Drummers who play in rehearsal rooms and on small stages need a complete acoustic drum kit. It comprises a bass drum, two rack toms, a floor tom, a snare drum, a hi-hat, a crash cymbal and a ride cymbal, with all stands and both pedals. One person carries it in, sets it up on carpet or hard floor, and packs it again. Players differ in height and reach, so heights and angles must be set by hand. The only tool the player has is a drum key. Worn heads and cymbals are replaced with standard ones from any music shop.

| Target or limit | Value |
|---|---|
| Volume | 10,000 kits a year |
| Drums, diameter × depth | toms 10 × 8 and 12 × 9 in, floor tom 14 × 14 in, snare 14 × 5 in, bass 20 × 16 in |
| Cymbals | hi-hat 14 in, crash 16 in, ride 20 in |
| Tuning | 5 mm square key; at least 5 mm of travel left at playing tension |
| Floor space, set up | 2.0 × 1.5 m at most |
| Mass | 50 kg at most |
| Height adjustment, each tom, snare and cymbal | at least 100 mm |
| Foot force | bass pedal 300 N, hi-hat pedal 150 N |
| Stick force, with settings held | 80 N on any drum rim, 20 N on a cymbal's edge |
| Hand leaning on the floor tom's rim | 300 N |
| Bass pedal's strike | within 80 mm of the head's centre at every setting |
| Hi-hat | opens at least 8 mm; closes with at most 50 N at the toe |
| Snare wires | released by at least 5 mm, with one hand |
| Stability | loaded stands stay up on a 10° slope at every setting |

## Design

**What the player's hands and feet ask**

A hand puts about 2.5 Nm on a wing screw. On an M8 thread that gives 2.5 / (0.2 × 0.008) = 1.6 kN, and every hand-set joint has to live on it. The hard cases are:
- an 80 N stroke on the snare's rim, 0.18 m from its stand: 14 Nm;
- the same stroke on the large tom, which hangs well out from its support;
- 300 N on the bass pedal.

I take 300 N as the pull at each tuning point.

**1. Rack toms over the bass drum**

Two more floor stands would each need a circle of feet about 0.7 m across, just where the bass drum and its pedal stand. Instead, one 22.2 mm post slides in a base screwed to the bass shell and carries both toms. It runs down into the drum, so it can be long (210 mm) without standing high. It gives 110 mm of height with its 46 mm socket still full.

**2. One tuning system for five drums**

- Shells are 7 mm plywood, 251 to 505 mm across. That is about 3 mm under nominal, so standard heads drop on. Both edges are cut at 45°.
- There are 72 rods, 12-24 UNC with 5 mm square heads. Each turns in a swivel nut whose oblong head can't rotate in its lug. The thread is engaged for 9.5 mm.
- Two 7.2 mm bosses on each lug enter the shell by about 5 mm. A 300 N pull bears on the wood with 300 / (2 × 7.2 × 5) = 4 MPa, and the M4 screws only hold the lug on.
- Tom and snare hoops are 1.5 mm steel, drawn from sheet. A drawing die can't open past an outward lip, so the top bead turns inward and down, and a stick lands on a round.
- The bass drum gets maple hoops, 38 × 8.5 mm, because the pedal must clamp to one. Steel claws pull them down.

**3. Teeth where a stroke tries to turn a joint**

Plain discs under 1.6 kN, with friction 0.15 at 14 mm radius, hold 3.4 Nm. The snare needs 14. So all stand tilters have 38 radial teeth and set in 9.5° steps. The snare's tilters have four ribs on edge. The narrower of the two has a section modulus of about 330 mm³ there, which gives 44 MPa.

**4. A ball where a tom must face any way**

Each tom arm ends in a 32 mm ball between a cup and a cap. Two ears pull with about 3.1 kN together. Pressed at its poles, the ball would hold 2 × 0.15 × 3.1 kN × 16 mm = 15 Nm. The cups are therefore relieved at the poles, so that the ball wedges in their rims. I estimate 24 to 32 Nm, still to be tested.

The arms are 10.5 mm rod (section modulus 114 mm³). Mild steel would yield at 27 Nm, possibly before the ball slips. S355 lasts to 40 Nm.

**5. Telescoping stands**

Tubes of 25.4, 22.2 and 19.05 mm telescope, and split nylon bushes guide and grip the inner ones. A screw's bare end would dent the nylon, so a curved steel shoe spreads its push to 12 MPa or less. Legs are pairs of 3 mm strips, riveted to die-cast collars. The same collar serves above and below, since turning it over moves its ears aside by their own thickness.

The crash and the ride hang on 12 mm booms. At 377 mm reach, the ride's weight and a 20 N stroke on its far edge give about 20 Nm, or 120 MPa in the boom.

**6. Bass pedal: torque through flats**

The chain pulls on a 30 mm cam radius: 300 N × 0.03 m = 9 Nm. On a round 10 mm shaft that is 1.8 kN at the surface, to be held by a set screw's friction. A hexagon 11 mm across flats carries it by shape, at about 36 MPa in twist, and the set screws only take up play. The beater swings 42° and lands 12° past upright, so its felts lean by 12° to strike flat.

**7. Hi-hat: a straight pull**

The footboard pulls on a chain, and the chain on a 6 mm rod that runs straight up inside the tubes. A spring lifts the rod to a felt stop. The upper rod unscrews for packing. Both pedals share one footboard and one heel.

**8. Snare release and floor grip**

The release lever passes centre, so the wires' own tension keeps it up. Lowering it drops the strap by 7 mm. Four screws with 5 mm square heads clamp the straps: hex sockets would ask for a 3 mm key whenever the snare-side head is changed, and the player has only a drum key. The bass spurs have rubber tips for hard floors, which screw back to bare spikes for carpet.

**Making 10,000 kits a year**

- Shells and maple hoops: plies glued round a form, then routed; shells drilled in a jig. This asks for one even wall.
- Lugs, brackets, collars, tilters: zinc die casting, for thin cored walls with draft. Sockets are bored afterwards.
- Pedal frames, footboards, heels: aluminium die casting, ribbed for stiffness at low mass.
- Legs, braces, claws, plates: stamped, with holes clear of the bends.
- Cymbals: pressed from brass sheet.
- Rods, nuts and balls: cold headed. Shaft, clutch and knobs: turned.
- Feet, tips and lug gaskets: moulded rubber. Bushes and seats: moulded nylon.
- Bought: 06B-1 chain, 6800 bearings, snare wires, the thin snare-side head, screws, pins and resin.

**Order of assembly**

1. Wrap the shells and fit vents, loaded lugs and brackets.
2. Pot the head films in their rings. Lay on heads and hoops, and turn in the rods.
3. Fit snare wires, floor legs and spurs.
4. Rivet the tripods, pin on clamps and tilters, then add shoes, bushes and inner tubes.
5. Build the two pedals.
6. Set out the stands, hang toms and cymbals, clamp on the bass pedal, and tune.

**Check against the brief**

| Target | Verdict |
|---|---|
| Drum and cymbal sizes | Met |
| Tuning travel | Met: about 8 mm, until a rod meets the lug's screw boss |
| Floor space | Met: about 1.7 × 1.1 m as set out |
| Mass | Met as drawn: 44.5 kg. The changes still to be made bring it to an estimated 47 kg, still 3 kg under the limit |
| Height adjustment | Met: the least is the rack toms' 110 mm |
| Foot force | Met by sums, against fatigue strengths: beater rod at its highest about 350 MPa (9 Nm × 140 / 170 on 21 mm³) of 500, quenched and tempered; shaft about 90 MPa of 180 in bending and twist together; footboard about 55 MPa of 140, and half that on the hi-hat |
| 80 N on a rim | **Missed on both rack toms' far rims:** with the toms swung outward, stroke and weight put about 39 Nm on the large one's ball and 33 Nm on the small one's, more than they hold. At the large head's centre it is 26 Nm, which needs testing. Both balls must grow to at least 52 mm, by the lower estimate (32 × 39 / 24), in a larger holder, and be tested at that size. By the upper estimate they then hold 52 Nm (32 × 52 / 32), so the arms and their brackets' bores must go to 12 mm, which lasts to 60 Nm (170 mm³ × 355 MPa), or an arm could bend first. Met on the snare: its 45° teeth part with 14 Nm / 14 mm = 1.0 kN, or about 1.3 kN with the drum's weight at three steps of tilt, under the screw's 1.6 kN |
| 20 N on a cymbal | Boom strength met (120 MPa of mild steel's 235); slip in the saddle to be tested |
| 300 N on the floor tom | Met. Each leg bears 300 N × 66 mm / 114 mm³ = 174 MPa, where it yields at 235, and its wing screw grips with 2 × 0.15 × 1.6 kN = 480 N. On three legs the rim would overhang the feet, and an estimated 6 kg drum would tip at about 160 N. It therefore has four: the line between neighbouring feet runs 263 × cos 45° = 186 mm from the centre, outside the rim's 180 mm |
| Strike | Met: 51 mm from centre as set, 69 mm with the beater at its highest |
| Hi-hat | Opens 10 mm, met; closing force estimated at 25 to 40 N, to be tested |
| Snare release | Met: 7 mm |
| 10° slope | **Missed at long boom reach, at full height and with the snare tilted.** As set out, the stands tip at an estimated 11° or more, but the ride's at only about 9° when fully raised. With the ride at full reach between two legs, the centre of mass lies on the tipping line, so a leg must stand under the boom. Both cymbal stands need longer legs and a stop on the boom, worked out together for 10° at full height, whichever way the boom points. On the snare, three steps of tilt put its centre 248 × sin 28.4° = 118 mm out, past the line between two feet at 107 mm. The stand's own weight keeps it up on a level floor, but a slope of an estimated 4° tips it. Its stand needs longer legs and a tilt stop |

The pedal's hoop clamp has a long lever, and its jaw bends if the wing screw pushes with more than about 750 N. A hand reaches 1.6 kN, so the 6 mm jaw must go to 9 mm (6 × √(1.6 / 0.75) = 8.8), and the base plate be checked with it.

Other trade-offs I accept:
- Hinge pins run without bushes and will wear.
- Cymbals have no tone grooves.
- The snare's trim knob slackens clockwise.

**What must change before release**

The model below doesn't have four changes yet: the larger tom balls with their arms and holder, the cymbal stands' longer legs with a stop on the boom, the snare stand's longer legs and tilt stop, and the thicker hoop jaw. All hold up its release, as a drum or stand could come down on someone, or the clamp bend. The larger holder also takes room between the toms, so their places and ranges have to be worked out with it. Together the first two changes add an estimated 2.5 kg: 1.5 for the balls, their arms and holder, and 1 for the stands' longer legs.

design.py (build123d, millimetres) builds the pieces and their assembly, and ends with product, the parts list, where each made piece names the folder of its shop programs. Part 1 of 4:

FILE: design.py
"""Five-piece drum kit with hi-hat, two cymbal booms, snare stand and bass pedal."""
from collections import defaultdict, namedtuple
from contextlib import contextmanager
from math import acos, asin, atan2, cos, degrees, hypot, radians, sin, sqrt, tan

from build123d import *


X, Y, Z = Vector(1, 0, 0), Vector(0, 1, 0), Vector(0, 0, 1)
UPRIGHT_XY, FACING_X, FACING_Y = Rot(90, 0, 0), Rot(0, 90, 0), Rot(-90, 0, 0)
CUT = Mode.SUBTRACT
BASE = (Align.CENTER, Align.CENTER, Align.MIN)
DRAFT, CORE_DRAFT = 1, 0.6
Bore = namedtuple("Bore", "at along d depth kind", defaults=["drill"])  # kind: drill, ream, tap, through (tapped through), core, insert or bored

# Drums: shell diameter and depth, lugs a head
Drum = namedtuple("Drum", "d depth lugs")
SMALL_TOM, LARGE_TOM, FLOOR_TOM = Drum(251, 203, 6), Drum(302, 229, 6), Drum(353, 356, 8)
SNARE, BASS = Drum(353, 127, 8), Drum(505, 406, 8)
WALL, LAND, WRAP, WRAP_SHORT = 7, 1.5, 0.5, 4
BASS_WRAP, BASS_PATCH = (-135, 270), (135, 90)  # start and arc: a sheet is too short to go round
BED_DEEP, BED_WIDE = 2, 127  # snare beds
VENT_D = 10
FILM, SNARE_FILM = 0.25, 0.1  # the thin one lets the wires speak
COLLAR_DEEP, COLLAR_OUT, RING_W, RING_H, RING_GAP, RING_WALL = 11, 1.05, 5.3, 6, 1.2, 0.7
FILM_STEP, FILM_DEEP = (1.95, 4, -8.5), 9.6  # the skirt steps out from and to, at this height, under the resin
FILM_SCATTER = 0.3  # of the formed skirt; the poured resin closes it
RING_TOP = RING_H - COLLAR_DEEP
HOOP_T, HOOP_GAP, HOOP_HIGH, HOOP_LIP, HOOP_BEND, SKIRT_OUT, SKIRT_LOW, EAR_SIZE = 1.5, 2, 11, 5.5, 1.5, 8, -14, 13
LIP_SLOPE, LIP_DISH = 18, 3  # the lip turns down past its crown, so that a rim shot lands on a round bead and not on the cut edge
STRAP_SLOT = (18, -3.4, 5)  # width, from and to above the edge: open past the floor of the snare bed
WOOD_W, WOOD_T = 38, 8.5
CLAW_W, CLAW_T = 28, 2
LUG_L, LUG_W, LUG_H, LUG_WALL, LUG_SLOPE, LUG_DROP, GASKET = 38, 25, 22, 2, 12, 32, 1.5
SNARE_LUG_L = SNARE.depth - 2 * LUG_DROP
LUG_BOSSES, SNARE_LUG_BOSSES, BOSS_L, BOSS_HOLE = (-20, -33), (-10, 10), 7, 7.8
FLUTE_Y, FLUTE_W, FLUTE_DEEP = 2.4, 1, 0.4
ROD_D, ROD_PITCH, ROD_SQUARE = 5.5, 1.058, 5  # 12-24 UNC, for a standard drum key
ROD_OUT, ROD_L, BASS_ROD_L, KEY_SCREW_L, WASHER_T = 14, 38, 76, 12, 1.6
NUT_X = ROD_OUT - WRAP - GASKET
NUT_D, NUT_L, NUT_HEAD, NUT_SEAT = 7.5, 7, (13, 11, 2.5), 2.3

# Wing screws, brackets, legs and tom holder
STUD_L, STUD_FREE, WING_W, WING_H, WING_ROOT, SET_L = 35, 23, 40, 18, 3, 5
PRESS_FIT, PIN_D, PIN_IN, WALL_PIN = 1 / 400, 4, 12, 5  # tubes and booms are pressed into sockets bored this share smaller, and pinned
GRIP = 0.97  # rubber feet and tips have openings of this share of the size of what they are pushed on
BAR = 10.5  # legs, spurs and tom arms
BRACKET_L, BRACKET_W, BRACKET_H, BRACKET_PAD, BAR_X, BRACKET_SCREWS = 64, 44, 11, 1, 19, (-22, 22)
FLOOR_TOM_Z, LEG_Z, LEG_TOP, LEG_KNEE, LEG_ANKLE, LEG_OUT, BAR_BEND = 488, -46, 512, 152, 72, 66, 21
LEG_ANGLES = (0, 90, 180, 270)  # with four, the rim stays inside the lines between the feet
LEG_SLIDE = (0, 272.5)  # up to the knee; with the drum lifted a leg also slides down and out, and turns
TIP_R, TIP_H, TIP_SOLE = 11, 26, 6
TEETH, TOOTH_H, M8_PITCH = 38, 0.9, 1.25  # all tilters lock in steps, and part with one turn of their screw
SPUR_Z, SPUR_BASE_H, SPUR_SCREWS, SPUR_SWING, SPUR_SPLAY = 6, 20, (-20, 20), 90 - 7 * 360 / TEETH, 11
SPUR_KNEE, SPUR_SHIN, SPUR_ROD_L, SPUR_IN = 70, 100, 180, 45  # the rod slides in to the knee
SPIKE_L, SPIKE_IN, SPIKE_THREAD, SPUR_TIP_H, SPUR_NUT = 7, 2, 34, 22, (10, 16, 8.4)  # the rubber tip screws back to bare a spike
HOLDER_Y, HOLDER_Z, HOLDER_SCREWS = 200, 671, (-32, 32)
TOM_POST_L, TOM_POST_WALL = 210, 2  # it runs down into the bass drum, and fills its socket until raised by 68
HOLDER_H, HEAD_SOCKET, POST_LOW = 46, (-33, -9), -42.4  # the large tom comes down on the bass hoop
HOLDER_W, HOLDER_END, HOLDER_L = 100, 32, 88
POST_WING = -degrees(atan2(HOLDER_L, HOLDER_W - HOLDER_END))  # along a side of the plate
ARM_X, ARM_REACH, ARM_RISE = 87, 57, 95
ARM_TRAVEL = (31, 115)  # of the bracket above the arm's root: from the bend until it is off
BALL_X, BALL_D, BALL_BORE, CUP_WALL, CUP_MOUTH = 40, 32, BAR + 0.1, 5, 11.5  # each arm has a ball, which a cap clamps
CAP_GAP, CAP_EAR, CAP_H, CUP_H, CAP_STUD_L, CUP_RELIEF = 1, 24, 21, 17, 55, 11
BAND_OUT, BAND_W, BAND_T, BAND_Z, BAND_ARC, TAB_T, TAB_Z = 27, 20, 3, -15, 196, 2.5, -18
TAB_ANGLES = (-90, -30, 30, 90)
MOUNT_L, MOUNT_T, MOUNT_BRACKET, MOUNT_BUFFER = 132, 4, 79, 122  # a rubber buffer leans on the shell

# Throw-off
BOX_X, BOX_LOW, BOX_HIGH, BOX_HALF, BOX_WALL = 38, -24, 26, 9.5, 2.5
TRIM_X, TRIM_L, PIVOT, KNEE, SLIDER_PIN, DROP = 20, 105, (32, -14), (30.5, 0), (32, 14), 7
LINK_L = hypot(KNEE[0] - PIVOT[0], KNEE[1] - PIVOT[1])
PAST_CENTRE = degrees(asin((PIVOT[0] - KNEE[0]) / LINK_L))  # the toggle holds the wires up
THROW_SWING = round(PAST_CENTRE + degrees(acos((SLIDER_PIN[1] - PIVOT[1] - DROP) / 2 / LINK_L)), 1)
CARRIER, CARRIER_Z, BUTT_Z, BUTT_H, STRAP_SCREWS = (12, 32, 10), -42, -24, 12, (-11, 11)
STRAP_W, STRAP_T, WIRES_L, STRANDS = 14, 0.5, 326, 20

# Stands
INCH = 25.4
BIG, MID, TOP, SPUR_D, TUBE_WALL, BOOM_D = INCH, 7 / 8 * INCH, 3 / 4 * INCH, 14, 1.2, 12
BASE_L, SHORT_L, MID_L, TOP_L, BOOM_L = 420, 220, 400, 320, 365
BOOM_KNURL = (10, 325)  # from and to: the saddle bites on it, so that the boom can't turn
CLAMP_LOW, CLAMP_HIGH, CLAMP_WING = -24, 23, 12
BUSH_L, BUSH_WALL, BUSH_TAPER, BUSH_PLAY, BUSH_SLIT, NUB_HOLE = 20, 1.4, 0.2, 0.15, 3, 4  # the play is a side: loosened, the bush opens by it
SHOE_T, SHOE_H, SHOE_ARC, SHOE_LEG = 1.5, 16, 44, 2  # a steel shoe spreads the wing screw's push over the bush
COLLAR_H, EAR_R, EAR_T, STRIP_W, STRIP_T, STRIP_BEND, BRACE_W = 22, 25, 4, 16, 3, 4.5, 14
LEG_COLLAR_R, HUB_R = 16.3, 10.5
PINCH, RIVET_HOLE, FOOT_GRIP = (EAR_T + STRIP_T) / 2, 5.2, 30
Leg = namedtuple("Leg", "mid end bulge lead")  # rivet and foot along the leg; how far and how fast the strips part
LONG_LEG, SHORT_LEG = Leg(166, 370, 13, 18), Leg(72, 184, 10, 13)
LONG_BRACE, HAT_BRACE, SHORT_BRACE = 160, 105, 85
SOLE, SOLE_R = ((62, 4), (40, -15)), 9  # centres of the foot's toe and heel
DISC_R, DISC_T, SOCKET_FROM, SOCKET_FLOOR, SOCKET_TO = 16, 12, 23, 28, 50
Tilter = namedtuple("Tilter", "bore socket grooved neck")  # the neck is half its width at the disc
SPUR_TILTER, BOOM_TILTER, BOOM_END = Tilter(SPUR_D, "bored", False, 9), Tilter(TOP, "bored", False, 9), Tilter(BOOM_D, "bored", True, 9)
CYMBAL_TILTER, SNARE_TILTER, BASKET_TILTER = Tilter(8, "tap", False, 9), Tilter(MID, "bored", False, 14), Tilter(12, "tap", True, 14)
SADDLE_H, EYE_D, EYE_FLATS, EYE_SHANK = 17, 19, 14, 39
BASKET_L, BASKET_HUB, BASKET_RIVET, BASKET_TOP, TIP_PAD = 120, 137, (80, 10), 31, 4
Cymbal = namedtuple("Cymbal", "d bell bell_h height t")
HAT, CRASH, RIDE = Cymbal(356, 52, 10, 26, 1), Cymbal(406, 58, 13, 33, 1), Cymbal(508, 66, 16, 37, 1.2)
LOWER_HAT = HAT._replace(t=1.2)
CYMBAL_HOLE, CROWN = 12.7, 20
FELT, TOP_FELT, CLUTCH_FELT, SEAT_FELT = (38, 10), (38, 17), (30, 10), (56, 12)
SLEEVE_D, STEM_L, CYMBAL_UP = 12, 95, 93

# Pedals
PITCH, CHAIN_GAP, CHAIN_W, CHAIN_ROLLER, CHAIN_PIN, CHAIN_H = 9.525, 5.72, 10.7, 6.35, 3.28, 8.2  # ISO 606 06B-1
CAM_T, TOE_W = 5.4, 8.4
BOARD_L, BOARD_T, HEEL_HALF, HEEL_L, HEEL_H, HINGE_Z, HEEL_SCREWS = 280, 6, 37, 68, 18, 12, ((-14, -36), (14, -36))
HEEL_INSIDE = 30.3
RIBS, RIB_T, RIB_H = ((7, 266), (21, 228)), 4, 10  # under the footboard: how far out and how long
PAD_H, PLATE_T = 4, 4
DECK = PAD_H + PLATE_T
BEATER_X, BEATER_L, BEATER_OFF, BEATER_HALF, BEATER_PAD = 14, 154, 11, 14, (30, 8)
BEATER_REST, BEATER_LAND = -30, 12  # the felts lean on the head by the angle at which it lands, and so strike flat
BEATER_FACE = BEATER_HALF * cos(radians(BEATER_LAND))
BEATER_REACH = BEATER_L * sin(radians(BEATER_LAND)) + BEATER_OFF * cos(radians(BEATER_LAND)) + BEATER_FACE + BEATER_PAD[1]
SHAFT_Y, SHAFT_Z = WOOD_W + RING_TOP - FILM - BEATER_REACH, 175
SHAFT_D, SHAFT_HEX, HUB_HEX, SHAFT_ENDS, FLAT_DEEP, FLAT_FROM = 10, 11, 11.1, (-66, 75), 0.8, 65
POST_IN, POST_OUT, POST_SCREWS = 48, 62, [(x, y) for x in (-55, 55) for y in (-16, 16)]
CAM_R, CAM_NOSE, CHAIN_LEAN, WRAP_LINKS, PEDAL_LINKS, HAT_LINKS = 30, 25, 12, 6, 7, 5
LINK_TURN = 2 * degrees(asin(PITCH / 2 / CAM_R))
ROCKER_R, SPRING_X, SPRING_L, SPRING_LUG = 22, 76.5, 62, 38
BEATER_BACK = -23  # the rebound, until the chain meets the frame
HANGER_L, HANGER_T, SHOULDER, ANCHOR_L, HOOK_EYE, HOOK_HOLE = 13, 2.5, 3, 55, 4.4, 3
HANGER_LEAN = 10  # in line with the spring at the full stroke
JAW_PAD, JAW_STUD, JAW_WING, JAW_T = (0, 10), (23, -16), (76, -76), 6  # the wing screw lifts the jaw's tail, and so rocks its pad onto the hoop
HAT_TOP, HAT_FLOOR, HAT_HALF, PULL_D, PULL_END = 175, 150, 48, 6, 132
PULL_L, UPPER_ROD_L, PULL_THREAD, COUPLER_L = 450, 507, 12, 18  # the upper rod unscrews for packing
BUMPER, HAT_SOLE, HAT_FOOT = (16, 5, 6.5), 1, (12, 3)  # a felt stops the rod quietly; rubber lies under heel and frame
HAT_COIL, PEDAL_COIL = (12, 1.5), (14, 1.8)  # outside and wire
HAT_GAP = 10  # the cymbals stand open, as the spring holds them
HAT_SPRING_L, SEAT_H, SEAT_Z, STOP_H, STAY_D, STAY_Z, STAY_BACK = 80, 15, 831, 8, 5, 6, 16

# The set on the floor: x, y and turn of each unit
BASS_Z = DECK + BASS.d / 2 + HOOP_GAP + WOOD_T
BASS_Y = WOOD_W + RING_TOP + BASS.depth / 2
FLOOR_TOM_AT = (375, -386, -51)
Tom = namedtuple("Tom", "side edge turn ball swivel")  # the ranges end where the tom meets its neighbours
SMALL_TOM_AT = Tom(-1, 809, 67, {"turn": [-27, 55], "tilt": [-1, 26], "lean": [-1, 26]}, (-36, 1))
LARGE_TOM_AT = Tom(1, 816, 118, {"turn": [-27, 23], "tilt": [-1, 15], "lean": [-26, 1]}, (-1, 17))
SNARE_AT, SNARE_TILTER_Z = (-347, -276, -82), 332
HAT_AT = (-710, -72, 21)
SNARE_TILT = (-120, 120)  # the empty basket folds down this far
Boom = namedtuple("Boom", "x y legs turn reach height hand swing tilt")  # at full reach a boom wants the legs spread wide, and one under it
CRASH_AT = Boom(-415, 150, -59, -34, 168, 924, 1, (-103, 154), (-38, 149))
RIDE_AT = Boom(406, 165, -2, 211, 176, 922, -1, (-140, 85), (-34, 138))
CYMBALS_UP = {"height": 120, "lower height": 180}  # so far, the booms are clear of the drums
BOOM_FOOT, BOOM_MID_TOP, BOOM_RISE = 70, 707, 12 * 360 / TEETH - 90


def cosd(angle):
    return cos(radians(angle))


def sind(angle):
    return sin(radians(angle))


def polar(r, angle, z=0):
    return Vector(r * cosd(angle), r * sind(angle), z)


def outline(*corners):
    """Adds to the open sketch a polygon of corners (x, y) or (x, y, radius)."""
    Polygon(*[corner[:2] for corner in corners], align=None)
    for x, y, radius in (corner for corner in corners if len(corner) == 3):
        fillet(vertices().sort_by_distance((x, y, 0))[0], radius)


def mirrored(*corners):
    """Corners of the right half, and their images on the left."""
    return [*corners, *[(-x, *rest) for x, *rest in reversed(corners)]]


def turned(*corners):
    """A solid of revolution about z from corners (r, z)."""
    with BuildPart() as part:
        with BuildSketch(Plane.XZ):
            outline(*corners)
        revolve(axis=Axis.Z)
    return part.part


def ring(outer, inner, high):
    return turned((inner / 2, 0), (outer / 2, 0), (outer / 2, high), (inner / 2, high))


def boss(at, along, d, length):
    """A round boss that lies in a parting plane, with its ends crowned for draft."""
    return Plane(at, z_dir=along).location * turned((0, 0), (d / 2, d / 80), (d / 2, length - d / 80), (0, length))


def hollow(hole):
    """The room that a hole takes."""
    r = hole.d / 2
    mouth = r + hole.depth * tan(radians(CORE_DRAFT)) * (hole.kind == "core")
    return Plane(hole.at, z_dir=hole.along).location * turned((0, 0), (mouth, 0), (r, hole.depth), (0, hole.depth))


def drill(holes):
    """Takes the holes out of the open part."""
    if holes:
        add([hollow(hole) for hole in holes], mode=CUT)


def tight(d):
    return round(d * (1 - PRESS_FIT), 2)


def cross_hole(d, z):
    """For a pin right through a tube or rod along z."""
    return Bore((d / 2, 0, z), -X, PIN_D, d)


def wall_hole(d, z):
    """For a short pin, where something passes inside the tube."""
    return Bore((d / 2, 0, z), -X, PIN_D, 2.5)


def bent(path, radius, d, wall=0, wide=0):
    """Rod, tube or (if wide) strip along a path in the XY plane."""
    with BuildPart() as part:
        with BuildLine() as line:
            FilletPolyline(*path, radius=radius)
        with BuildSketch(Plane(line.line @ 0, x_dir=Z, z_dir=line.line % 0)):
            Rectangle(wide, d) if wide else Circle(d / 2)
            if wall:
                Circle(d / 2 - wall, mode=CUT)
        sweep()
    return part.part


def flat(corners, thick, holes=()):
    """A flat stamping, with holes (x, y, d)."""
    with BuildPart() as part:
        with BuildSketch():
            outline(*corners)
            for x, y, d in holes:
                with Locations((x, y)):
                    Circle(d / 2, mode=CUT)
        extrude(amount=thick)
    return part.part


def link_outline(length, wide):
    half = wide / 2
    return [(x, y, half - 0.5) for x, y in ((-half, -half), (length + half, -half), (length + half, half), (-half, half))]


# ---------------------------------------------------------------- drums
def lug_angles(drum):
    return [(k + 0.5) * 360 / drum.lugs for k in range(drum.lugs)]


def on_shell(drum, angle, z, gasket=0):
    """The place of a fitting: x out of the wrap, z along the drum."""
    return Rot(0, 0, angle) * Pos(drum.d / 2 + WRAP + gasket, 0, z)


def fittings(drum):
    """Angle, height and size of every hole in a shell and its wrap."""
    top = drum.depth / 2 - LUG_DROP
    rows = SNARE_LUG_BOSSES if drum == SNARE else [side * (top + z) for side in (1, -1) for z in LUG_BOSSES]
    holes = [(angle, z, BOSS_HOLE) for angle in lug_angles(drum) for z in rows] + [(*vent_place(drum), VENT_D)]
    if drum == FLOOR_TOM:
        holes += [(angle, LEG_Z + z, 5.5) for angle in LEG_ANGLES for z in BRACKET_SCREWS]
    if drum == SNARE:
        holes += [(angle, at + z, BOSS_HOLE) for angle, at in ((180, 0), (0, BUTT_Z)) for z in SNARE_LUG_BOSSES]
    if drum == BASS:
        holes += [(angle, SPUR_Z + z, 5.5) for angle in (90, 270) for z in SPUR_SCREWS]
        holes += [(0, BASS_Y - HOLDER_Y + z, d) for z, d in ((HOLDER_SCREWS[0], 5.5), (0, 24), (HOLDER_SCREWS[1], 5.5))]
    return holes


def vent_place(drum):
    return {FLOOR_TOM: (180, 60), SNARE: (90, 0), BASS: (0, -90)}.get(drum, (60, 0))


def shell_holes(drum):
    return [Bore(polar(drum.d / 2 + 1, angle, z), polar(-1, angle), d, WALL + 2) for angle, z, d in fittings(drum)]


BED_R = (BED_WIDE**2 / 4 + BED_DEEP**2) / (2 * BED_DEEP)


def make_shell(drum):
    r, top, bevel = drum.d / 2, drum.depth / 2, WALL - LAND
    with BuildPart() as shell:
        add(turned((r, -top), (r, top), (r - LAND, top), (r - WALL, top - bevel), (r - WALL, bevel - top), (r - LAND, -top)))
        if drum == SNARE:
            with Locations((0, 0, BED_DEEP - top - BED_R)):
                Cylinder(BED_R, 2 * drum.d, rotation=(0, 90, 0), mode=CUT)
        drill(shell_holes(drum))
    return shell.part


def make_wrap(drum, seam=0, arc=360):
    with BuildPart() as wrap:
        with BuildSketch(Plane.XZ.rotated((0, 0, seam))):
            with Locations((drum.d / 2 + WRAP / 2, 0)):
                Rectangle(WRAP, drum.depth - 2 * WRAP_SHORT)
        revolve(axis=Axis.Z, revolution_arc=arc)
        drill(shell_holes(drum))
    return wrap.part


def film_form(drum, thick, skin, deep=FILM_DEEP):
    r, (start, end, z) = drum.d / 2 + COLLAR_OUT - thick + skin, FILM_STEP
    return turned((0, -deep), (r + end + deep / 100, -deep), (r + end, z + skin), (r + start, z + skin), (r, skin, 0.7 + skin), (0, skin))


def make_film(drum, thick=FILM):
    """Flat also across the snare beds, into which a tuned head sinks"""
    with BuildPart() as film:
        add(film_form(drum, thick, thick))
        add(film_form(drum, thick, 0), mode=CUT)
    return film.part


CHANNEL = mirrored((RING_W / 2, 0), (RING_W / 2, RING_H), (RING_W / 2 - RING_WALL, RING_H), (RING_W / 2 - RING_WALL, RING_WALL))


def make_head_ring(drum):
    """A channel, welded at its butt, in which the film is potted"""
    return turned(*[(drum.d / 2 + RING_GAP + RING_W / 2 + r, z) for r, z in CHANNEL])


def make_potting(drum):
    """The resin that fills the channel and locks the step of the film's skirt in it"""
    inner = drum.d + 2 * (RING_GAP + RING_WALL)
    with BuildPart() as resin:
        with Locations((0, 0, RING_WALL - COLLAR_DEEP)):
            add(ring(inner + 2 * (RING_W - 2 * RING_WALL), inner, RING_H - RING_WALL))
        deep = FILM_DEEP + FILM_SCATTER / 2
        add(film_form(drum, FILM, FILM + FILM_SCATTER, deep) - film_form(drum, FILM, 0, deep), mode=CUT)
    return resin.part


def hoop_form(drum, skin, low=SKIRT_LOW):
    """The inside of the hoop as it is drawn, or with its skin the outside."""
    skirt, wall = drum.d / 2 + SKIRT_OUT + skin, drum.d / 2 + HOOP_GAP + skin
    crown, dish = HOOP_BEND + skin, HOOP_HIGH - LIP_DISH + skin
    peak = HOOP_HIGH - HOOP_BEND + crown / tan(radians(45 - LIP_SLOPE / 2))
    with BuildPart() as form:
        with BuildSketch(Plane.XY.offset(low)):
            Circle(skirt)
            with PolarLocations(skirt - skin, drum.lugs, lug_angles(drum)[0]):
                Circle(EAR_SIZE + skin)
            fillet([v for v in vertices() if abs(hypot(v.X, v.Y) - skirt) < 0.01], 8 - skin)
        extrude(amount=RING_TOP + skin - low)
        fillet(form.edges().group_by(Axis.Z)[-1], HOOP_BEND + skin)
        add(turned((0, low), (wall, low), (wall, peak, crown), (wall - (peak - dish) / tan(radians(LIP_SLOPE)), dish, 5 - skin), (0, dish)))
        rounds = [e for e in form.edges().filter_by(GeomType.CIRCLE) if abs(e.radius - wall) < 0.01]
        fillet(min(rounds, key=lambda e: e.center().Z), 2.5 - skin)
    return form.part

def make_hoop(drum, slots=False):
    """Triple-flanged. A drawing die can't open past an outward lip, so the top bead turns inward"""
    with BuildPart() as hoop:
        add(hoop_form(drum, HOOP_T))
        add(hoop_form(drum, 0), mode=CUT)
        Hole(drum.d / 2 + HOOP_GAP + HOOP_T - HOOP_LIP)
        with PolarLocations(drum.d / 2 + ROD_OUT, drum.lugs, lug_angles(drum)[0]):
            Hole(3.25)
        if slots:
            wide, low, high = STRAP_SLOT
            with Locations((0, 0, low)):
                Box(2 * drum.d, wide, high - low, align=BASE, mode=CUT)
    return hoop.part


def make_wood_hoop():
    r = BASS.d / 2 + HOOP_GAP
    return turned((r, 0, 1.5), (r + WOOD_T, 0, 1.5), (r + WOOD_T, WOOD_W, 1.5), (r, WOOD_W, 1.5))


CLAW_LIP = HOOP_GAP - ROD_OUT - 0.4 - CLAW_T / 2
CLAW_HEEL, CLAW_LOW, CLAW_FORK = HOOP_GAP + WOOD_T - ROD_OUT + 0.2, -20, 6.5
CLAW_PATH = [(CLAW_LIP, -8), (CLAW_LIP, CLAW_T / 2), (10, CLAW_T / 2), (10, CLAW_LOW), (CLAW_HEEL, CLAW_LOW)]

def make_claw():
    """Its forked heel bears on the hoop, so that the rod can't tip it"""
    with BuildPart() as claw:
        add(bent(CLAW_PATH, 1.5 + CLAW_T / 2, CLAW_T, wide=CLAW_W))
        drill([Bore((0, 3, 0), -Y, 6, 4)])
        with BuildSketch(Plane.XZ.offset(-CLAW_LOW)):
            SlotCenterPoint((CLAW_HEEL, 0), (0, 0), CLAW_FORK)
        extrude(amount=CLAW_T, both=True, mode=CUT)
    return claw.part


def lug_outline(double, grow=0):
    half, end = LUG_W / 2 + grow, SNARE_LUG_L / 2 + grow
    if double:
        return mirrored((half, -end), (half, -18), (half - 2, 0, 40), (half, 18), (half, end))
    return mirrored((half - 3, -LUG_L - grow), (half, grow))


def lug_holes(double):
    ends = [(SNARE_LUG_L / 2, -Z), (-SNARE_LUG_L / 2, Z)] if double else [(0, -Z)]
    screws = [Bore((-BOSS_L, 0, z), X, 4, 12, "tap") for z in (SNARE_LUG_BOSSES if double else LUG_BOSSES)]
    return screws + [Bore((NUT_X, 0, z), way, 7.8, 4) for z, way in ends]


def lug_form(double, less):
    """A lug's outside, or less its wall the inside."""
    half, high, end = LUG_W / 2 - less, LUG_H - less, SNARE_LUG_L / 2 - less
    lean = high * tan(radians(DRAFT))
    if double:
        side = [(0, -end), (high, lean - end), (high, -14), (high - 2, 0, 30), (high, 14), (high, end - lean), (0, end)]
        plan = mirrored((half, -end - 6), (half, -18), (half - 2, 0, 40), (half, 18), (half, end + 6))
    else:
        side = [(0, less - LUG_L), (high, less + 2 - LUG_L, 15 - less), (high, -less - lean), (0, -less)]
        plan = mirrored((half - 3.5, -LUG_L - 6), (half + 0.5, 6))
    with BuildPart() as form:
        with BuildSketch(Plane.YZ):
            outline(*plan)
        extrude(amount=LUG_H + 1, taper=LUG_SLOPE)
        with BuildSketch(Plane.XZ):
            outline(*side)
        extrude(amount=LUG_W, both=True, mode=Mode.INTERSECT)
    return form.part


def shell_boss(z, top):
    """A boss that enters the shell and takes a screw from inside."""
    r = BOSS_HOLE / 2 - 0.3
    return Pos(0, 0, z) * Rot(0, 90, 0) * turned((0, -BOSS_L), (r, -BOSS_L), (r + (top + BOSS_L) / 90, top), (0, top))


def flute_outline(double):
    floor, end = LUG_H - FLUTE_DEEP, SNARE_LUG_L / 2 + 1
    if double:
        return (LUG_H + 1, -end), (floor, -end), (floor, -14), (floor - 2, 0, 30), (floor, 14), (floor, end), (LUG_H + 1, end)
    return (LUG_H + 1, 1), (floor, 1), (floor, 4 - LUG_L, 15), (6, -LUG_L), (LUG_H + 1, -LUG_L)


def make_lug(double=False, holes=None):
    bosses = [shell_boss(z, LUG_H) for z in (SNARE_LUG_BOSSES if double else LUG_BOSSES)]
    with BuildPart() as lug:
        add(lug_form(double, 0))
        with BuildSketch(*[Plane.XZ.offset(y) for y in (-FLUTE_Y, FLUTE_Y)]):
            outline(*flute_outline(double))
        extrude(amount=FLUTE_W / 2, both=True, mode=CUT)
        add(lug_form(double, LUG_WALL) - bosses, mode=CUT)
        add([shell_boss(z, 1) for z in (SNARE_LUG_BOSSES if double else LUG_BOSSES)])
        drill(lug_holes(double) if holes is None else holes)
    return lug.part


def make_gasket(double=False):
    """Its tongues keep the swivel nuts up"""
    below = NUT_SEAT + NUT_HEAD[2] + 2
    with BuildPart() as gasket:
        with BuildSketch(Plane.YZ):
            outline(*lug_outline(double, 1))
            with Locations([(0, z) for z in (SNARE_LUG_BOSSES if double else LUG_BOSSES)]):
                Circle(BOSS_HOLE / 2, mode=CUT)
        extrude(amount=-GASKET)
        with BuildSketch(Plane.YZ):
            with Locations([(0, side * (SNARE_LUG_L / 2 - below)) for side in (1, -1)] if double else [(0, -below)]):
                Rectangle(8, 3.4)
        extrude(amount=NUT_X - ROD_D / 2 - 0.5, taper=DRAFT)
    return gasket.part


def make_swivel_nut():
    """Its oblong head can't turn in the lug"""
    with BuildPart() as nut:
        Box(*NUT_HEAD, align=(Align.CENTER, Align.CENTER, Align.MAX))
        Cylinder(NUT_D / 2, NUT_L, align=BASE)
        Hole(ROD_D / 2)
    return nut.part


def make_tension_rod(length, d=ROD_D):
    with BuildPart() as rod:
        add(turned((0, -length), (d / 2, -length), (d / 2, 0), (4.5, 0), (4.5, 2), (0, 2)))
        Box(ROD_SQUARE, ROD_SQUARE, 8, align=BASE)
    return rod.part


VENT_BORE, VENT_BARREL, VENT_GRIP, VENT_FLARE = 3.5, VENT_D / 2 - 0.05, WALL + WRAP + 0.2, (6.2, 1)
VENT_FLANGE = [(VENT_BARREL, 0), (8, 0), (8, 1.5), (VENT_BORE, 1.5)]


def make_vent():
    """Flared inside the shell"""
    r, low = VENT_FLARE[0], -VENT_GRIP - VENT_FLARE[1]
    return turned((VENT_BORE, low), (r, low), (r, -VENT_GRIP), (VENT_BARREL, -VENT_GRIP), *VENT_FLANGE)


# ---------------------------------------------------------------- wings, brackets, legs, tom holder
WING_HOLES = [Bore((0, 0, 0), Z, 8, STUD_L - STUD_FREE, "insert")]
WING_NUT_HOLES = [Bore((0, 0, WING_H), -Z, 8, WING_H, "through")]


def make_wing(holes):
    with BuildPart() as wing:
        add(turned((0, 0), (6.7, 0), (6.8, WING_ROOT), (6.2, WING_H, 1), (0, WING_H)))
        with BuildSketch(Plane.XY.offset(WING_ROOT)):
            outline(*mirrored((4, -3.8), (WING_W / 2, -2.4, 2), (WING_W / 2, 2.4, 2), (4, 3.8)))
        extrude(amount=WING_H - WING_ROOT - 0.5, taper=1.5)
        drill(holes)
    return wing.part


BRACKET_HOLES = [Bore((BAR_X, 0, 14), -Z, 10.7, 28), Bore((BAR_X, 18, 0), -Y, 8, 15, "through"),
                 *[Bore((0, 0, z), X, 5, 7.5, "tap") for z in BRACKET_SCREWS]]


def bracket_outline(grow=0):
    return mirrored((9 + grow, -BRACKET_L / 2 - grow, 5), (BRACKET_W / 2 + grow, 0, 14), (9 + grow, BRACKET_L / 2 + grow, 5))


def make_bracket(holes=BRACKET_HOLES):
    with BuildPart() as bracket:
        with BuildSketch(Plane.YZ):
            outline(*bracket_outline())
        extrude(amount=BRACKET_H, taper=12)
        add(Rot(0, 90, 0) * turned((0, 1), (13, 1), (12, BAR_X + 9.5, 6), (0, BAR_X + 9.5)))
        with BuildSketch(Plane.YZ.offset(1)):
            with Locations((9, 0)):
                RectangleRounded(18, 15, 2)
        extrude(amount=BAR_X + 6, taper=DRAFT)
        with BuildSketch(Plane.YZ):
            outline(*mirrored((7.5, -26.5, 1), (BRACKET_W / 2 - 3.5, 0, 10), (7.5, 26.5, 1)))
        extrude(amount=BRACKET_H - 2.5, taper=3, mode=CUT)
        add([Pos(0, 0, z) * FACING_X * turned((0, 0), (4.9, 0), (5.3, BRACKET_H - 2), (0, BRACKET_H - 2)) for z in BRACKET_SCREWS])
        add(FACING_X * turned((0, 0), (10, 0), (9, BAR_X - 7.5), (0, BAR_X - 7.5)), mode=CUT)
        drill(holes)
    return bracket.part


BRACKET_GASKET = (bracket_outline(1), BRACKET_PAD, [(0, z, 5.5) for z in BRACKET_SCREWS])
LEG_PATH = [(0, LEG_TOP), (0, LEG_KNEE), (LEG_OUT, LEG_ANKLE), (LEG_OUT, TIP_SOLE)]
ARM_PATH = [(-ARM_REACH, 0), (0, 0), (0, ARM_RISE)]
SPUR_PATH = [(SOCKET_FLOOR, 0), (SPUR_KNEE, 0), (SPUR_KNEE + SPUR_SHIN * cosd(SPUR_SPLAY), SPUR_SHIN * sind(SPUR_SPLAY))]
SPUR_BEND, SPUR_WALL = 42, 1.5
SPUR_END = Plane(SPUR_PATH[-1], x_dir=polar(1, SPUR_SPLAY + 90), z_dir=polar(1, SPUR_SPLAY))
SPUR_HOLES = [Bore((SOCKET_FLOOR + PIN_IN, SPUR_D / 2, 0), -Y, PIN_D, SPUR_D),
              Bore(SPUR_END.from_local_coords((SPUR_D / 2, 0, -PIN_IN)), -SPUR_END.x_dir, PIN_D, 2.5)]


def make_floor_leg():
    return bent(LEG_PATH, BAR_BEND, BAR)


def make_tom_arm():
    return bent(ARM_PATH, BAR_BEND, BAR)


def make_spur_tube():
    with BuildPart() as tube:
        add(bent(SPUR_PATH, SPUR_BEND, SPUR_D, SPUR_WALL))
        drill(SPUR_HOLES)
    return tube.part


def make_bar(d, length, holes=()):
    with BuildPart() as bar:
        add(turned((0, 0), (d / 2 - 0.5, 0), (d / 2, 0.5), (d / 2, length - 0.5), (d / 2 - 0.5, length), (0, length)))
        drill(holes)
    return bar.part


SPIKE_NECK = SPIKE_THREAD + 3


def make_spur_rod():
    r, thread, neck = BAR / 2, SPUR_NUT[0] / 2, SPUR_ROD_L - SPIKE_NECK
    return turned((0, 0), (r - 0.5, 0), (r, 0.5), (r, neck), (thread, neck), (thread, SPUR_ROD_L - SPIKE_L), (0.5, SPUR_ROD_L), (0, SPUR_ROD_L))


def make_spur_tip():
    """Moulded round a nut."""
    d, flats, high = SPUR_NUT
    with BuildPart() as tip:
        add(turned((d / 2 + 0.3, 0), (TIP_R, 0, 2), (TIP_R + 0.5, SPUR_TIP_H), (d / 2 + 0.1, SPUR_TIP_H)))
        with BuildSketch(Plane.XY.offset(SPUR_TIP_H)):
            RegularPolygon(flats / 2, 6, major_radius=False)
        extrude(amount=-high, mode=CUT)
    return tip.part


def make_leg_tip():
    grip = GRIP * BAR / 2
    return turned((0, 0), (TIP_R, 0, 2), (TIP_R, 5), (9.5, 7), (7.5, TIP_H), (grip, TIP_H), (grip, TIP_SOLE), (0, TIP_SOLE))


SPUR_BASE_HOLES = [Bore((SPUR_BASE_H, 0, 0), -X, 8, SPUR_BASE_H - 2, "through"), *[Bore((-1, 0, z), X, 5, 9, "tap") for z in SPUR_SCREWS]]


def teeth(start, end, high):
    """Radial ridges under z = 0."""
    with BuildPart() as tooth:
        with BuildSketch(Plane.YZ.offset(start)):
            outline((0, -high), (high, 0), (-high, 0))
        extrude(amount=end - start)
    return [spot * tooth.part for spot in PolarLocations(0, TEETH)]


def grooves():
    """Their room above z = 0."""
    return [Rot(180, 0, 0) * tooth for tooth in teeth(12.5, DISC_R + 1, TOOTH_H + 0.05)]


def make_spur_base(holes=SPUR_BASE_HOLES):
    """Its underside follows the shell"""
    with BuildPart() as base:
        add(Rot(0, 90, 0) * turned((0, 2), (6.5, 2), (7, SPUR_BASE_H - 3), (12.5, SPUR_BASE_H - 3), (13, -1), (DISC_R + 0.15, -1), (DISC_R + 0.2, 1),
                                   (DISC_R, SPUR_BASE_H), (0, SPUR_BASE_H)))
        for amount in (11, -2):
            with BuildSketch(Plane.YZ.offset(1)):
                with Locations([(0, z) for z in SPUR_SCREWS]):
                    Circle(5.5)
            extrude(amount=amount, taper=2)
        with Locations((-BASS.d / 2 - WRAP, 0, 0)):
            Cylinder(BASS.d / 2 + WRAP, 100, rotation=(0, 0, 180), mode=CUT)
        add([Pos(SPUR_BASE_H, 0, 0) * Rot(0, -90, 0) * groove for groove in grooves()], mode=CUT)
        drill(holes)
    return base.part


HOLDER_BASE_HOLES = [Bore((0, 0, HOLDER_H), -Z, 22.5, HOLDER_H + 1), Bore(polar(24, POST_WING, 32), polar(-1, POST_WING), 8, 16, "tap"),
                     *[Bore((0, y, -1), Z, 5, 9, "tap") for y in HOLDER_SCREWS]]


def make_holder_base(holes=HOLDER_BASE_HOLES):
    """Its underside follows the shell and is cored out"""
    with BuildPart() as base:
        for amount, taper in ((4, 10), (-6, 2)):
            with BuildSketch(Plane.XY.offset(0.5)):
                outline(*mirrored((HOLDER_END / 2, -HOLDER_L / 2, 8), (HOLDER_W / 2, 0, 10), (HOLDER_END / 2, HOLDER_L / 2, 8)))
            extrude(amount=amount, taper=taper)
        with Locations((0, 0, 4)):
            Cone(16, 15, HOLDER_H - 4, align=BASE)
        with Locations([(0, y, 4) for y in HOLDER_SCREWS]):
            Cone(5, 4.5, 8, align=BASE)
        with BuildSketch(Plane.XY.offset(4)):
            with PolarLocations(18, 1, POST_WING):
                RectangleRounded(12, 15, 2)
        extrude(amount=35, taper=DRAFT)
        with BuildSketch(Plane.XY.offset(-6)):
            with PolarLocations(32, 2):
                Trapezoid(52, 20, 42, rotation=-90)
        extrude(amount=7.3, taper=2, mode=CUT)
        with BuildSketch(Plane.XY.offset(-2)):
            with PolarLocations(17.8, 1, POST_WING):
                RectangleRounded(6.5, 9, 2)
        extrude(amount=27, taper=DRAFT, mode=CUT)
        with Locations((0, 0, -BASS.d / 2 - WRAP)):
            Cylinder(BASS.d / 2 + WRAP, 100, rotation=(90, 0, 0), mode=CUT)
        drill(holes)
    return base.part


HEAD_PIN = HEAD_SOCKET[1] - PIN_IN
HOLDER_HEAD_HOLES = [Bore((0, 0, HEAD_SOCKET[0]), Z, tight(MID), HEAD_SOCKET[1] - HEAD_SOCKET[0], "bored"), Bore((0, 16.5, HEAD_PIN), -Y, PIN_D, 33),
                     *[Bore((x, y, -CAP_GAP), -Z, 8, CUP_H - CAP_GAP, "through") for x in (-BALL_X, BALL_X) for y in (-CAP_EAR, CAP_EAR)]]
CAP_HOLES = [Bore((0, y, CAP_H), -Z, 8.4, CAP_H - CAP_GAP, "core") for y in (-CAP_EAR, CAP_EAR)]
TOM_POST_HOLES = [cross_hole(MID, TOM_POST_L - PIN_IN)]


def make_ball():
    with BuildPart() as ball:
        Sphere(BALL_D / 2)
        Hole(BALL_BORE / 2)
    return ball.part


def ball_room():
    """The cups are relieved at their poles, so that the ball wedges in their rims."""
    with BuildPart() as room:
        Sphere(BALL_D / 2 + 0.5)
        Cylinder(CUP_RELIEF, 2 * BALL_D, mode=Mode.INTERSECT)
        Sphere(BALL_D / 2)
    return room.part


def cup(high):
    """Half of a ball's housing, not yet hollow, with an ear at each end; the arm leaves toward +x."""
    with BuildPart() as half:
        Sphere(BALL_D / 2 + CUP_WALL)
        split(bisect_by=Plane.XY.offset(CAP_GAP))
        with BuildSketch(Plane.XY.offset(CAP_GAP)):
            Rectangle(5, 2 * CAP_EAR)
            with GridLocations(0, 2 * CAP_EAR, 1, 2):
                Circle(7.5)
        extrude(amount=high - CAP_GAP, taper=DRAFT)
        split(bisect_by=Plane((CUP_MOUTH, 0, 0), z_dir=(cosd(DRAFT), 0, sind(DRAFT))), keep=Keep.BOTTOM)
    return half.part


def make_ball_cap(holes=CAP_HOLES):
    """A screw holds one ear; the wing nut on the other draws the cap down on the ball."""
    with BuildPart() as cap:
        add(cup(CAP_H))
        add(ball_room(), mode=CUT)
        drill(holes)
    return cap.part


def make_holder_head(holes=HOLDER_HEAD_HOLES):
    with BuildPart() as head:
        with BuildSketch(Plane.XY.offset(-CAP_GAP)):
            Rectangle(2 * BALL_X - 12, 24)
        extrude(amount=CAP_GAP - CUP_H, taper=DRAFT)
        with BuildSketch(Plane.XY.offset(-CUP_H)):
            Rectangle(2 * BALL_X, 17.5)
        extrude(amount=CUP_H - 5, taper=DRAFT, mode=CUT)
        add([Rot(0, 0, turn) * Pos(BALL_X, 0, 0) * Rot(180, 0, 0) * cup(CUP_H) for turn in (0, 180)])
        add(turned((0, HEAD_SOCKET[0]), (15.9, HEAD_SOCKET[0]), (16.4, -CAP_GAP), (0, -CAP_GAP)))
        with Locations((0, 0, HEAD_SOCKET[1] + 3)):
            Cone(13, 13.5, 6, align=BASE, mode=CUT)
        add([Pos(x, 0, 0) * ball_room() for x in (-BALL_X, BALL_X)], mode=CUT)
        drill(holes)
    return head.part


def make_band(drum):
    """The tom hangs in it by four of its tension rods."""
    with BuildPart() as band:
        with BuildSketch(Plane.XZ):
            with Locations((drum.d / 2 + BAND_OUT + BAND_T / 2, 0)):
                Rectangle(BAND_T, BAND_W)
        revolve(axis=Axis.Z, revolution_arc=BAND_ARC)
    return band.part


TAB_REACH = BAND_OUT - ROD_OUT - 0.2
TAB = ([(-8, -8, 7), (TAB_REACH, -8), (TAB_REACH, 8), (-8, 8, 7)], TAB_T, [(0, 0, 8.5)])
MOUNT_PLATE = (mirrored((14, 0, 2), (14, -25), (BRACKET_W / 2, -MOUNT_BRACKET, 20), (12, -MOUNT_L, 6)), MOUNT_T,
               [*[(0, z - MOUNT_BRACKET, 5.5) for z in BRACKET_SCREWS], (0, -MOUNT_BUFFER, 6.5)])


def make_isolator():
    low, high = TAB_Z, TAB_Z + TAB_T
    return turned((2.8, low - 1.5), (5.5, low - 1.5), (5.5, low), (4.25, low), (4.25, high), (5.5, high), (5.5, RING_TOP), (2.8, RING_TOP))


# ---------------------------------------------------------------- throw-off
THROW_HOLES = [Bore((TRIM_X, 0, BOX_HIGH), -Z, 5.2, 5), Bore((TRIM_X, 0, BOX_LOW), Z, 5.2, 5),
               Bore((PIVOT[0], BOX_HALF, PIVOT[1]), -Y, 4.1, 2 * BOX_HALF),
               *[Bore((-BOSS_L, 0, z), X, 4, 13, "tap") for z in SNARE_LUG_BOSSES]]


def make_throw_body(holes=THROW_HOLES):
    with BuildPart() as body:
        for less, deep, mode in ((0, BOX_X, Mode.ADD), (BOX_WALL, BOX_X - 3, CUT)):
            with BuildSketch(Plane.YZ.offset(BOX_X)):
                with Locations((0, (BOX_HIGH + BOX_LOW) / 2)):
                    RectangleRounded(2 * (BOX_HALF - less), BOX_HIGH - BOX_LOW - 2 * less, 3.5 - less)
            extrude(amount=-deep, taper=DRAFT, mode=mode)
        add([shell_boss(z, 0.5) for z in SNARE_LUG_BOSSES])
        add([Pos(2, 0, z) * Rot(0, 90, 0) * turned((0, 0), (4.2, 0), (3.9, 8), (0, 8)) for z in SNARE_LUG_BOSSES])
        drill(holes)
    return body.part


LEVER_HOLES = [Bore((PIVOT[0], 7, PIVOT[1]), -Y, 4.1, 14), Bore((KNEE[0], 2, KNEE[1]), -Y, 3.1, 4)]


def make_throw_lever(holes=LEVER_HOLES):
    with BuildPart() as lever:
        with BuildSketch(Plane.XZ):
            outline((28, -17, 3), (36, -17), (43, -14), (42, 4, 10), (42, 30), (BOX_X, 30), (BOX_X, 8, 2), (34, 4.5, 2), (26, 4.5, 4))
        extrude(amount=2, both=True)
        with BuildSketch(Plane.XZ):
            outline((BOX_X, -3), (42, -3), (42, 38, 20), (53, 57, 1), (50, 59, 1), (BOX_X, 39, 24))
        extrude(amount=6, both=True, taper=DRAFT)
        with BuildSketch(Plane.XZ):
            with Locations(PIVOT):
                Circle(4.2)
        extrude(amount=6.5, both=True, taper=DRAFT)
        drill(holes)
    return lever.part


SLIDER_HOLES = [Bore((TRIM_X, 0, 20), -Z, 5, 12, "through"), Bore((SLIDER_PIN[0], 2, SLIDER_PIN[1]), -Y, 3.1, 4)]


def make_throw_slider(holes=SLIDER_HOLES):
    """"""
    with BuildPart() as slider:
        add(boss((TRIM_X, 0, 8), Z, 10, 12))
        with BuildSketch(Plane.XZ):
            outline((TRIM_X, 10), (36, 10, 3.5), (36, 18, 3.5), (TRIM_X, 18))
        extrude(amount=2, both=True)
        drill(holes)
    return slider.part


THROW_LINK = (link_outline(LINK_L, 8), 1.5, [(0, 0, 3.1), (LINK_L, 0, 3.1)])
STRAP_PLATE = (mirrored((17, -5.5, 2), (17, 5.5, 2)), 3, [(y, 0, 4.3) for y in STRAP_SCREWS])
CARRIER_HOLES = [Bore((0, 0, 5), -Z, 5.2, 10), *[Bore((CARRIER[0] / 2, y, 0), -X, 4.3, CARRIER[0]) for y in STRAP_SCREWS]]
NUT_PLATE = (*STRAP_PLATE[:2], [(y, 0, 4) for y in STRAP_SCREWS])  # tapped; it clamps the strap on the shell's side of the carrier, over the hoop's gate
KNOB_Z = BOX_HIGH + DROP + 3
KNOB_D, KNOB_NECK, KNOB_H, KNOB_GRIP, KNOB_THREAD = 13, 9, 22, 11, 14


def make_carrier():
    with BuildPart() as carrier:
        Box(*CARRIER)
        drill(CARRIER_HOLES)
    return carrier.part

def make_knob():
    r, neck, low = KNOB_D / 2, KNOB_NECK / 2, KNOB_H - KNOB_GRIP
    return turned((2.5, 0), (neck, 0), (neck, low), (r, low), (r, KNOB_H), (0, KNOB_H), (0, KNOB_THREAD), (2.5, KNOB_THREAD))


BUTT_HOLES = [*[Bore((-BOSS_L, 0, z), X, 4, 13, "tap") for z in SNARE_LUG_BOSSES],
              *[Bore((BUTT_H, y, 0), -X, 4, BUTT_H, "through") for y in STRAP_SCREWS]]


def make_butt(holes=BUTT_HOLES):
    """"""
    with BuildPart() as butt:
        with BuildSketch(Plane.YZ):
            RectangleRounded(32, 9, 4)
            RectangleRounded(8, 29, 3.5)
        extrude(amount=BUTT_H, taper=1.5)
        with BuildSketch(Plane.YZ):
            SlotOverall(13, 4.5)
            SlotOverall(11, 4, rotation=90)
        extrude(amount=BUTT_H - 2.5, taper=2, mode=CUT)
        add([shell_boss(z, 0.5) for z in SNARE_LUG_BOSSES])
        drill(holes)
    return butt.part


# ---------------------------------------------------------------- stands
def make_tube(d, length, wall=TUBE_WALL, holes=()):
    with BuildPart() as tube:
        add(ring(d, d - 2 * wall, length))
        drill(holes)
    return tube.part

BASE_TUBE_HOLES, SHORT_TUBE_HOLES, MIDDLE_TUBE_HOLES = ([wall_hole(d, length - PIN_IN)] for d, length in ((BIG, BASE_L), (BIG, SHORT_L), (MID, MID_L)))
POST_HOLES, TOP_TUBE_HOLES, BOOM_HOLES = ([cross_hole(d, length - PIN_IN)] for d, length in ((MID, SHORT_L), (TOP, TOP_L), (BOOM_D, BOOM_L)))
HAT_BASE_HOLES = [*BASE_TUBE_HOLES, wall_hole(BIG, PIN_IN)]
BUSH_Z = CLAMP_HIGH - BUSH_L


def shoe_radius(inner):
    return inner / 2 + BUSH_WALL + BUSH_TAPER * (CLAMP_WING - BUSH_Z) / BUSH_L


def shoe_half(inner):
    return (shoe_radius(inner) + SHOE_T) * sind(SHOE_ARC / 2) + SHOE_LEG * cosd(SHOE_ARC / 2)


def clamp_holes(outer, inner):
    """A clamp for a tube has room for a bush, and a hole for its nub; on a rod the wing screw bears directly."""
    r = outer / 2
    holes = [Bore((0, 0, CLAMP_LOW), Z, tight(outer), -CLAMP_LOW, "bored"), Bore((r + 15, 0, CLAMP_WING), -X, 8, 15 if inner > BAR else 19, "through"),
             Bore((r + 4.5, 0, -PIN_IN), -X, PIN_D, 6)]
    if inner == BAR:
        return [*holes, Bore((0, 0, CLAMP_HIGH), -Z, inner + 0.2, CLAMP_HIGH, "core")]
    return [*holes, Bore((0, 0, CLAMP_HIGH), -Z, inner + 2 * (BUSH_WALL + BUSH_PLAY), BUSH_L, "core"), Bore((0, 0, BUSH_Z), -Z, inner + 0.8, BUSH_Z, "core"),
            Bore((-r - 5.5, 0, CLAMP_WING), X, NUB_HOLE, 7)]


def make_clamp(outer, inner, holes=None):
    r = outer / 2
    with BuildPart() as clamp:
        add(turned((0, CLAMP_LOW), (r + 3, CLAMP_LOW), (r + 5.5, CLAMP_WING), (r + 5.35, CLAMP_HIGH, 2), (0, CLAMP_HIGH)))
        add(boss((0, 0, CLAMP_WING), X, 17, r + 15))
        if inner > BAR:
            with BuildSketch(Plane.XY.offset(BUSH_Z)):
                Rectangle(shoe_radius(inner) + SHOE_T + 0.3, 2 * shoe_half(inner) + 0.4, align=(Align.MIN, Align.CENTER))
            extrude(amount=BUSH_L, taper=-CORE_DRAFT, mode=CUT)
        drill(clamp_holes(outer, inner) if holes is None else holes)
    return clamp.part


def make_bush(inner):
    """Slit, and drawn shut on the inner tube. Its nub snaps into the clamp, and its tab keeps the shoe in"""
    r, out, nub = inner / 2, shoe_radius(inner), CLAMP_WING - BUSH_Z
    with BuildPart() as bush:
        add(turned((r, 0), (r + BUSH_WALL, 0), (r + BUSH_WALL + BUSH_TAPER, BUSH_L), (r + BUSH_TAPER, BUSH_L)))
        with BuildSketch(Plane.XY.offset(BUSH_L)):
            Rectangle(out + SHOE_T, 2 * shoe_half(inner) - 6, align=(Align.MIN, Align.CENTER))
            Circle(out - 0.5, mode=CUT)
        extrude(amount=-1.5)
        with BuildSketch(Plane.XZ):
            outline((0.2 - out, nub - 1.7), (-out - 0.8, nub + 1), (-out - 0.8, nub + 1.6), (0.2 - out, nub + 1.6))
        extrude(amount=1, both=True)
        with BuildSketch(Plane.XZ):
            outline(*mirrored((BUSH_SLIT / 2 + 0.2, 0), (BUSH_SLIT / 2, BUSH_L)))
        extrude(amount=-inner, mode=CUT)
    return bush.part


def make_shoe(inner):
    r, half = shoe_radius(inner) + SHOE_T / 2, SHOE_ARC / 2
    first, last = (polar(r, side * half) + polar(SHOE_LEG, side * (half + 90)) for side in (-1, 1))
    return bent([first, (r / cosd(half), 0), last], r, SHOE_T, wide=SHOE_H)


LEG_COLLAR_HOLES = [Bore((0, 0, side * COLLAR_H / 2), -side * Z, BIG + 0.15, COLLAR_H / 2, "core") for side in (1, -1)]
LEG_COLLAR_HOLES += [Bore((-23, 0, 0), X, 8, 13, "tap")]
HUB_HOLES = [Bore((0, 0, COLLAR_H / 2), -Z, 12, COLLAR_H, "through")]
RUNNER_HOLES = [Bore((0, 0, COLLAR_H / 2), -Z, 12.3, COLLAR_H)]
EAR_HOLES = [Bore(polar(EAR_R, a) + polar(EAR_T, a + 90), polar(1, a - 90), RIVET_HOLE, EAR_T) for a in (0, 120, 240)]


def make_collar(r, holes):
    """Three ears, each beside the middle plane, so that a collar turned over offsets them by their thickness."""
    half = COLLAR_H / 2
    with BuildPart() as ear:
        with BuildSketch():
            outline((5, 0), (EAR_R + 8, 0), (EAR_R + 8, EAR_T), (5, EAR_T))
        extrude(amount=STRIP_W / 2, both=True, taper=CORE_DRAFT)
        with BuildSketch(Plane.XZ):
            outline((0, -8), (EAR_R + 8, -8, 7.5), (EAR_R + 8, 8, 7.5), (0, 8))
        extrude(amount=-EAR_T, mode=Mode.INTERSECT)
    with BuildPart() as collar:
        add(turned((0, -half), (r - 0.3, -half, 1), (r, 0), (r - 0.3, half, 1), (0, half)))
        with PolarLocations(0, 3):
            add(ear.part)
        if r > BIG / 2:
            add(boss((0, 0, 0), -X, 15, 23))
        drill(holes)
    return collar.part


def leg_path(leg):
    shut = STRIP_T / 2
    run = [(-STRIP_W / 2, PINCH), (14, PINCH), (14 + leg.lead, leg.bulge), (leg.mid - 14 - leg.lead, leg.bulge), (leg.mid - 14, PINCH),
           (leg.mid + 14, PINCH), (leg.mid + 14 + leg.lead, leg.bulge), (leg.end - 8 - leg.lead, leg.bulge), (leg.end - 4, shut)]
    return run + [(leg.end + FOOT_GRIP, shut)]


def make_leg_strip(leg):
    with BuildPart() as strip:
        add(bent(leg_path(leg), STRIP_BEND, STRIP_T, wide=STRIP_W))
        fillet(strip.edges().filter_by(Axis.Y).group_by(Axis.X)[0], STRIP_W / 2 - 0.5)
        drill([Bore((x, 0, 0), Y, RIVET_HOLE, 8) for x in (0, leg.mid)])
    return strip.part


def brace(length):
    return link_outline(length, BRACE_W), EAR_T, [(0, 0, RIVET_HOLE), (length, 0, RIVET_HOLE)]


def make_stand_foot():
    with BuildPart() as foot:
        with BuildSketch(Plane.XZ):
            with Locations(SOLE):
                Circle(SOLE_R)
            with Locations((5, 0)):
                RectangleRounded(10, 24, 4.5)
            make_hull()
        extrude(amount=13, both=True)
        with BuildSketch():
            outline((0, -9), (22, -9, 20), (44, -13, 20), (72, -13, 9), (72, 13, 9), (44, 13, 20), (22, 9, 20), (0, 9))
        extrude(amount=30, both=True, mode=Mode.INTERSECT)
        with Locations((FOOT_GRIP / 2, 0, 0)):
            Box(FOOT_GRIP, GRIP * 2 * STRIP_T, GRIP * STRIP_W, mode=CUT)
    return foot.part


NECK_SLOTS = (-7.5, 0, 7.5)  # they leave four ribs on edge


def socket_radius(kind):
    return kind.bore / 2 + (4 if kind.bore == 8 else 5)


def tilter_holes(kind):
    pressed, r = kind.socket == "bored", socket_radius(kind)
    socket = Bore((SOCKET_TO, 0, DISC_T / 2), -X, tight(kind.bore) if pressed else kind.bore, SOCKET_TO - SOCKET_FLOOR, kind.socket)
    pivot = Bore((0, 0, DISC_T), -Z, 8 if kind.grooved else 8.3, DISC_T, "through" if kind.grooved else "drill")
    return [socket, pivot] + [Bore((SOCKET_FLOOR + PIN_IN, 0, DISC_T / 2 + r), -Z, PIN_D, 2 * r)] * pressed
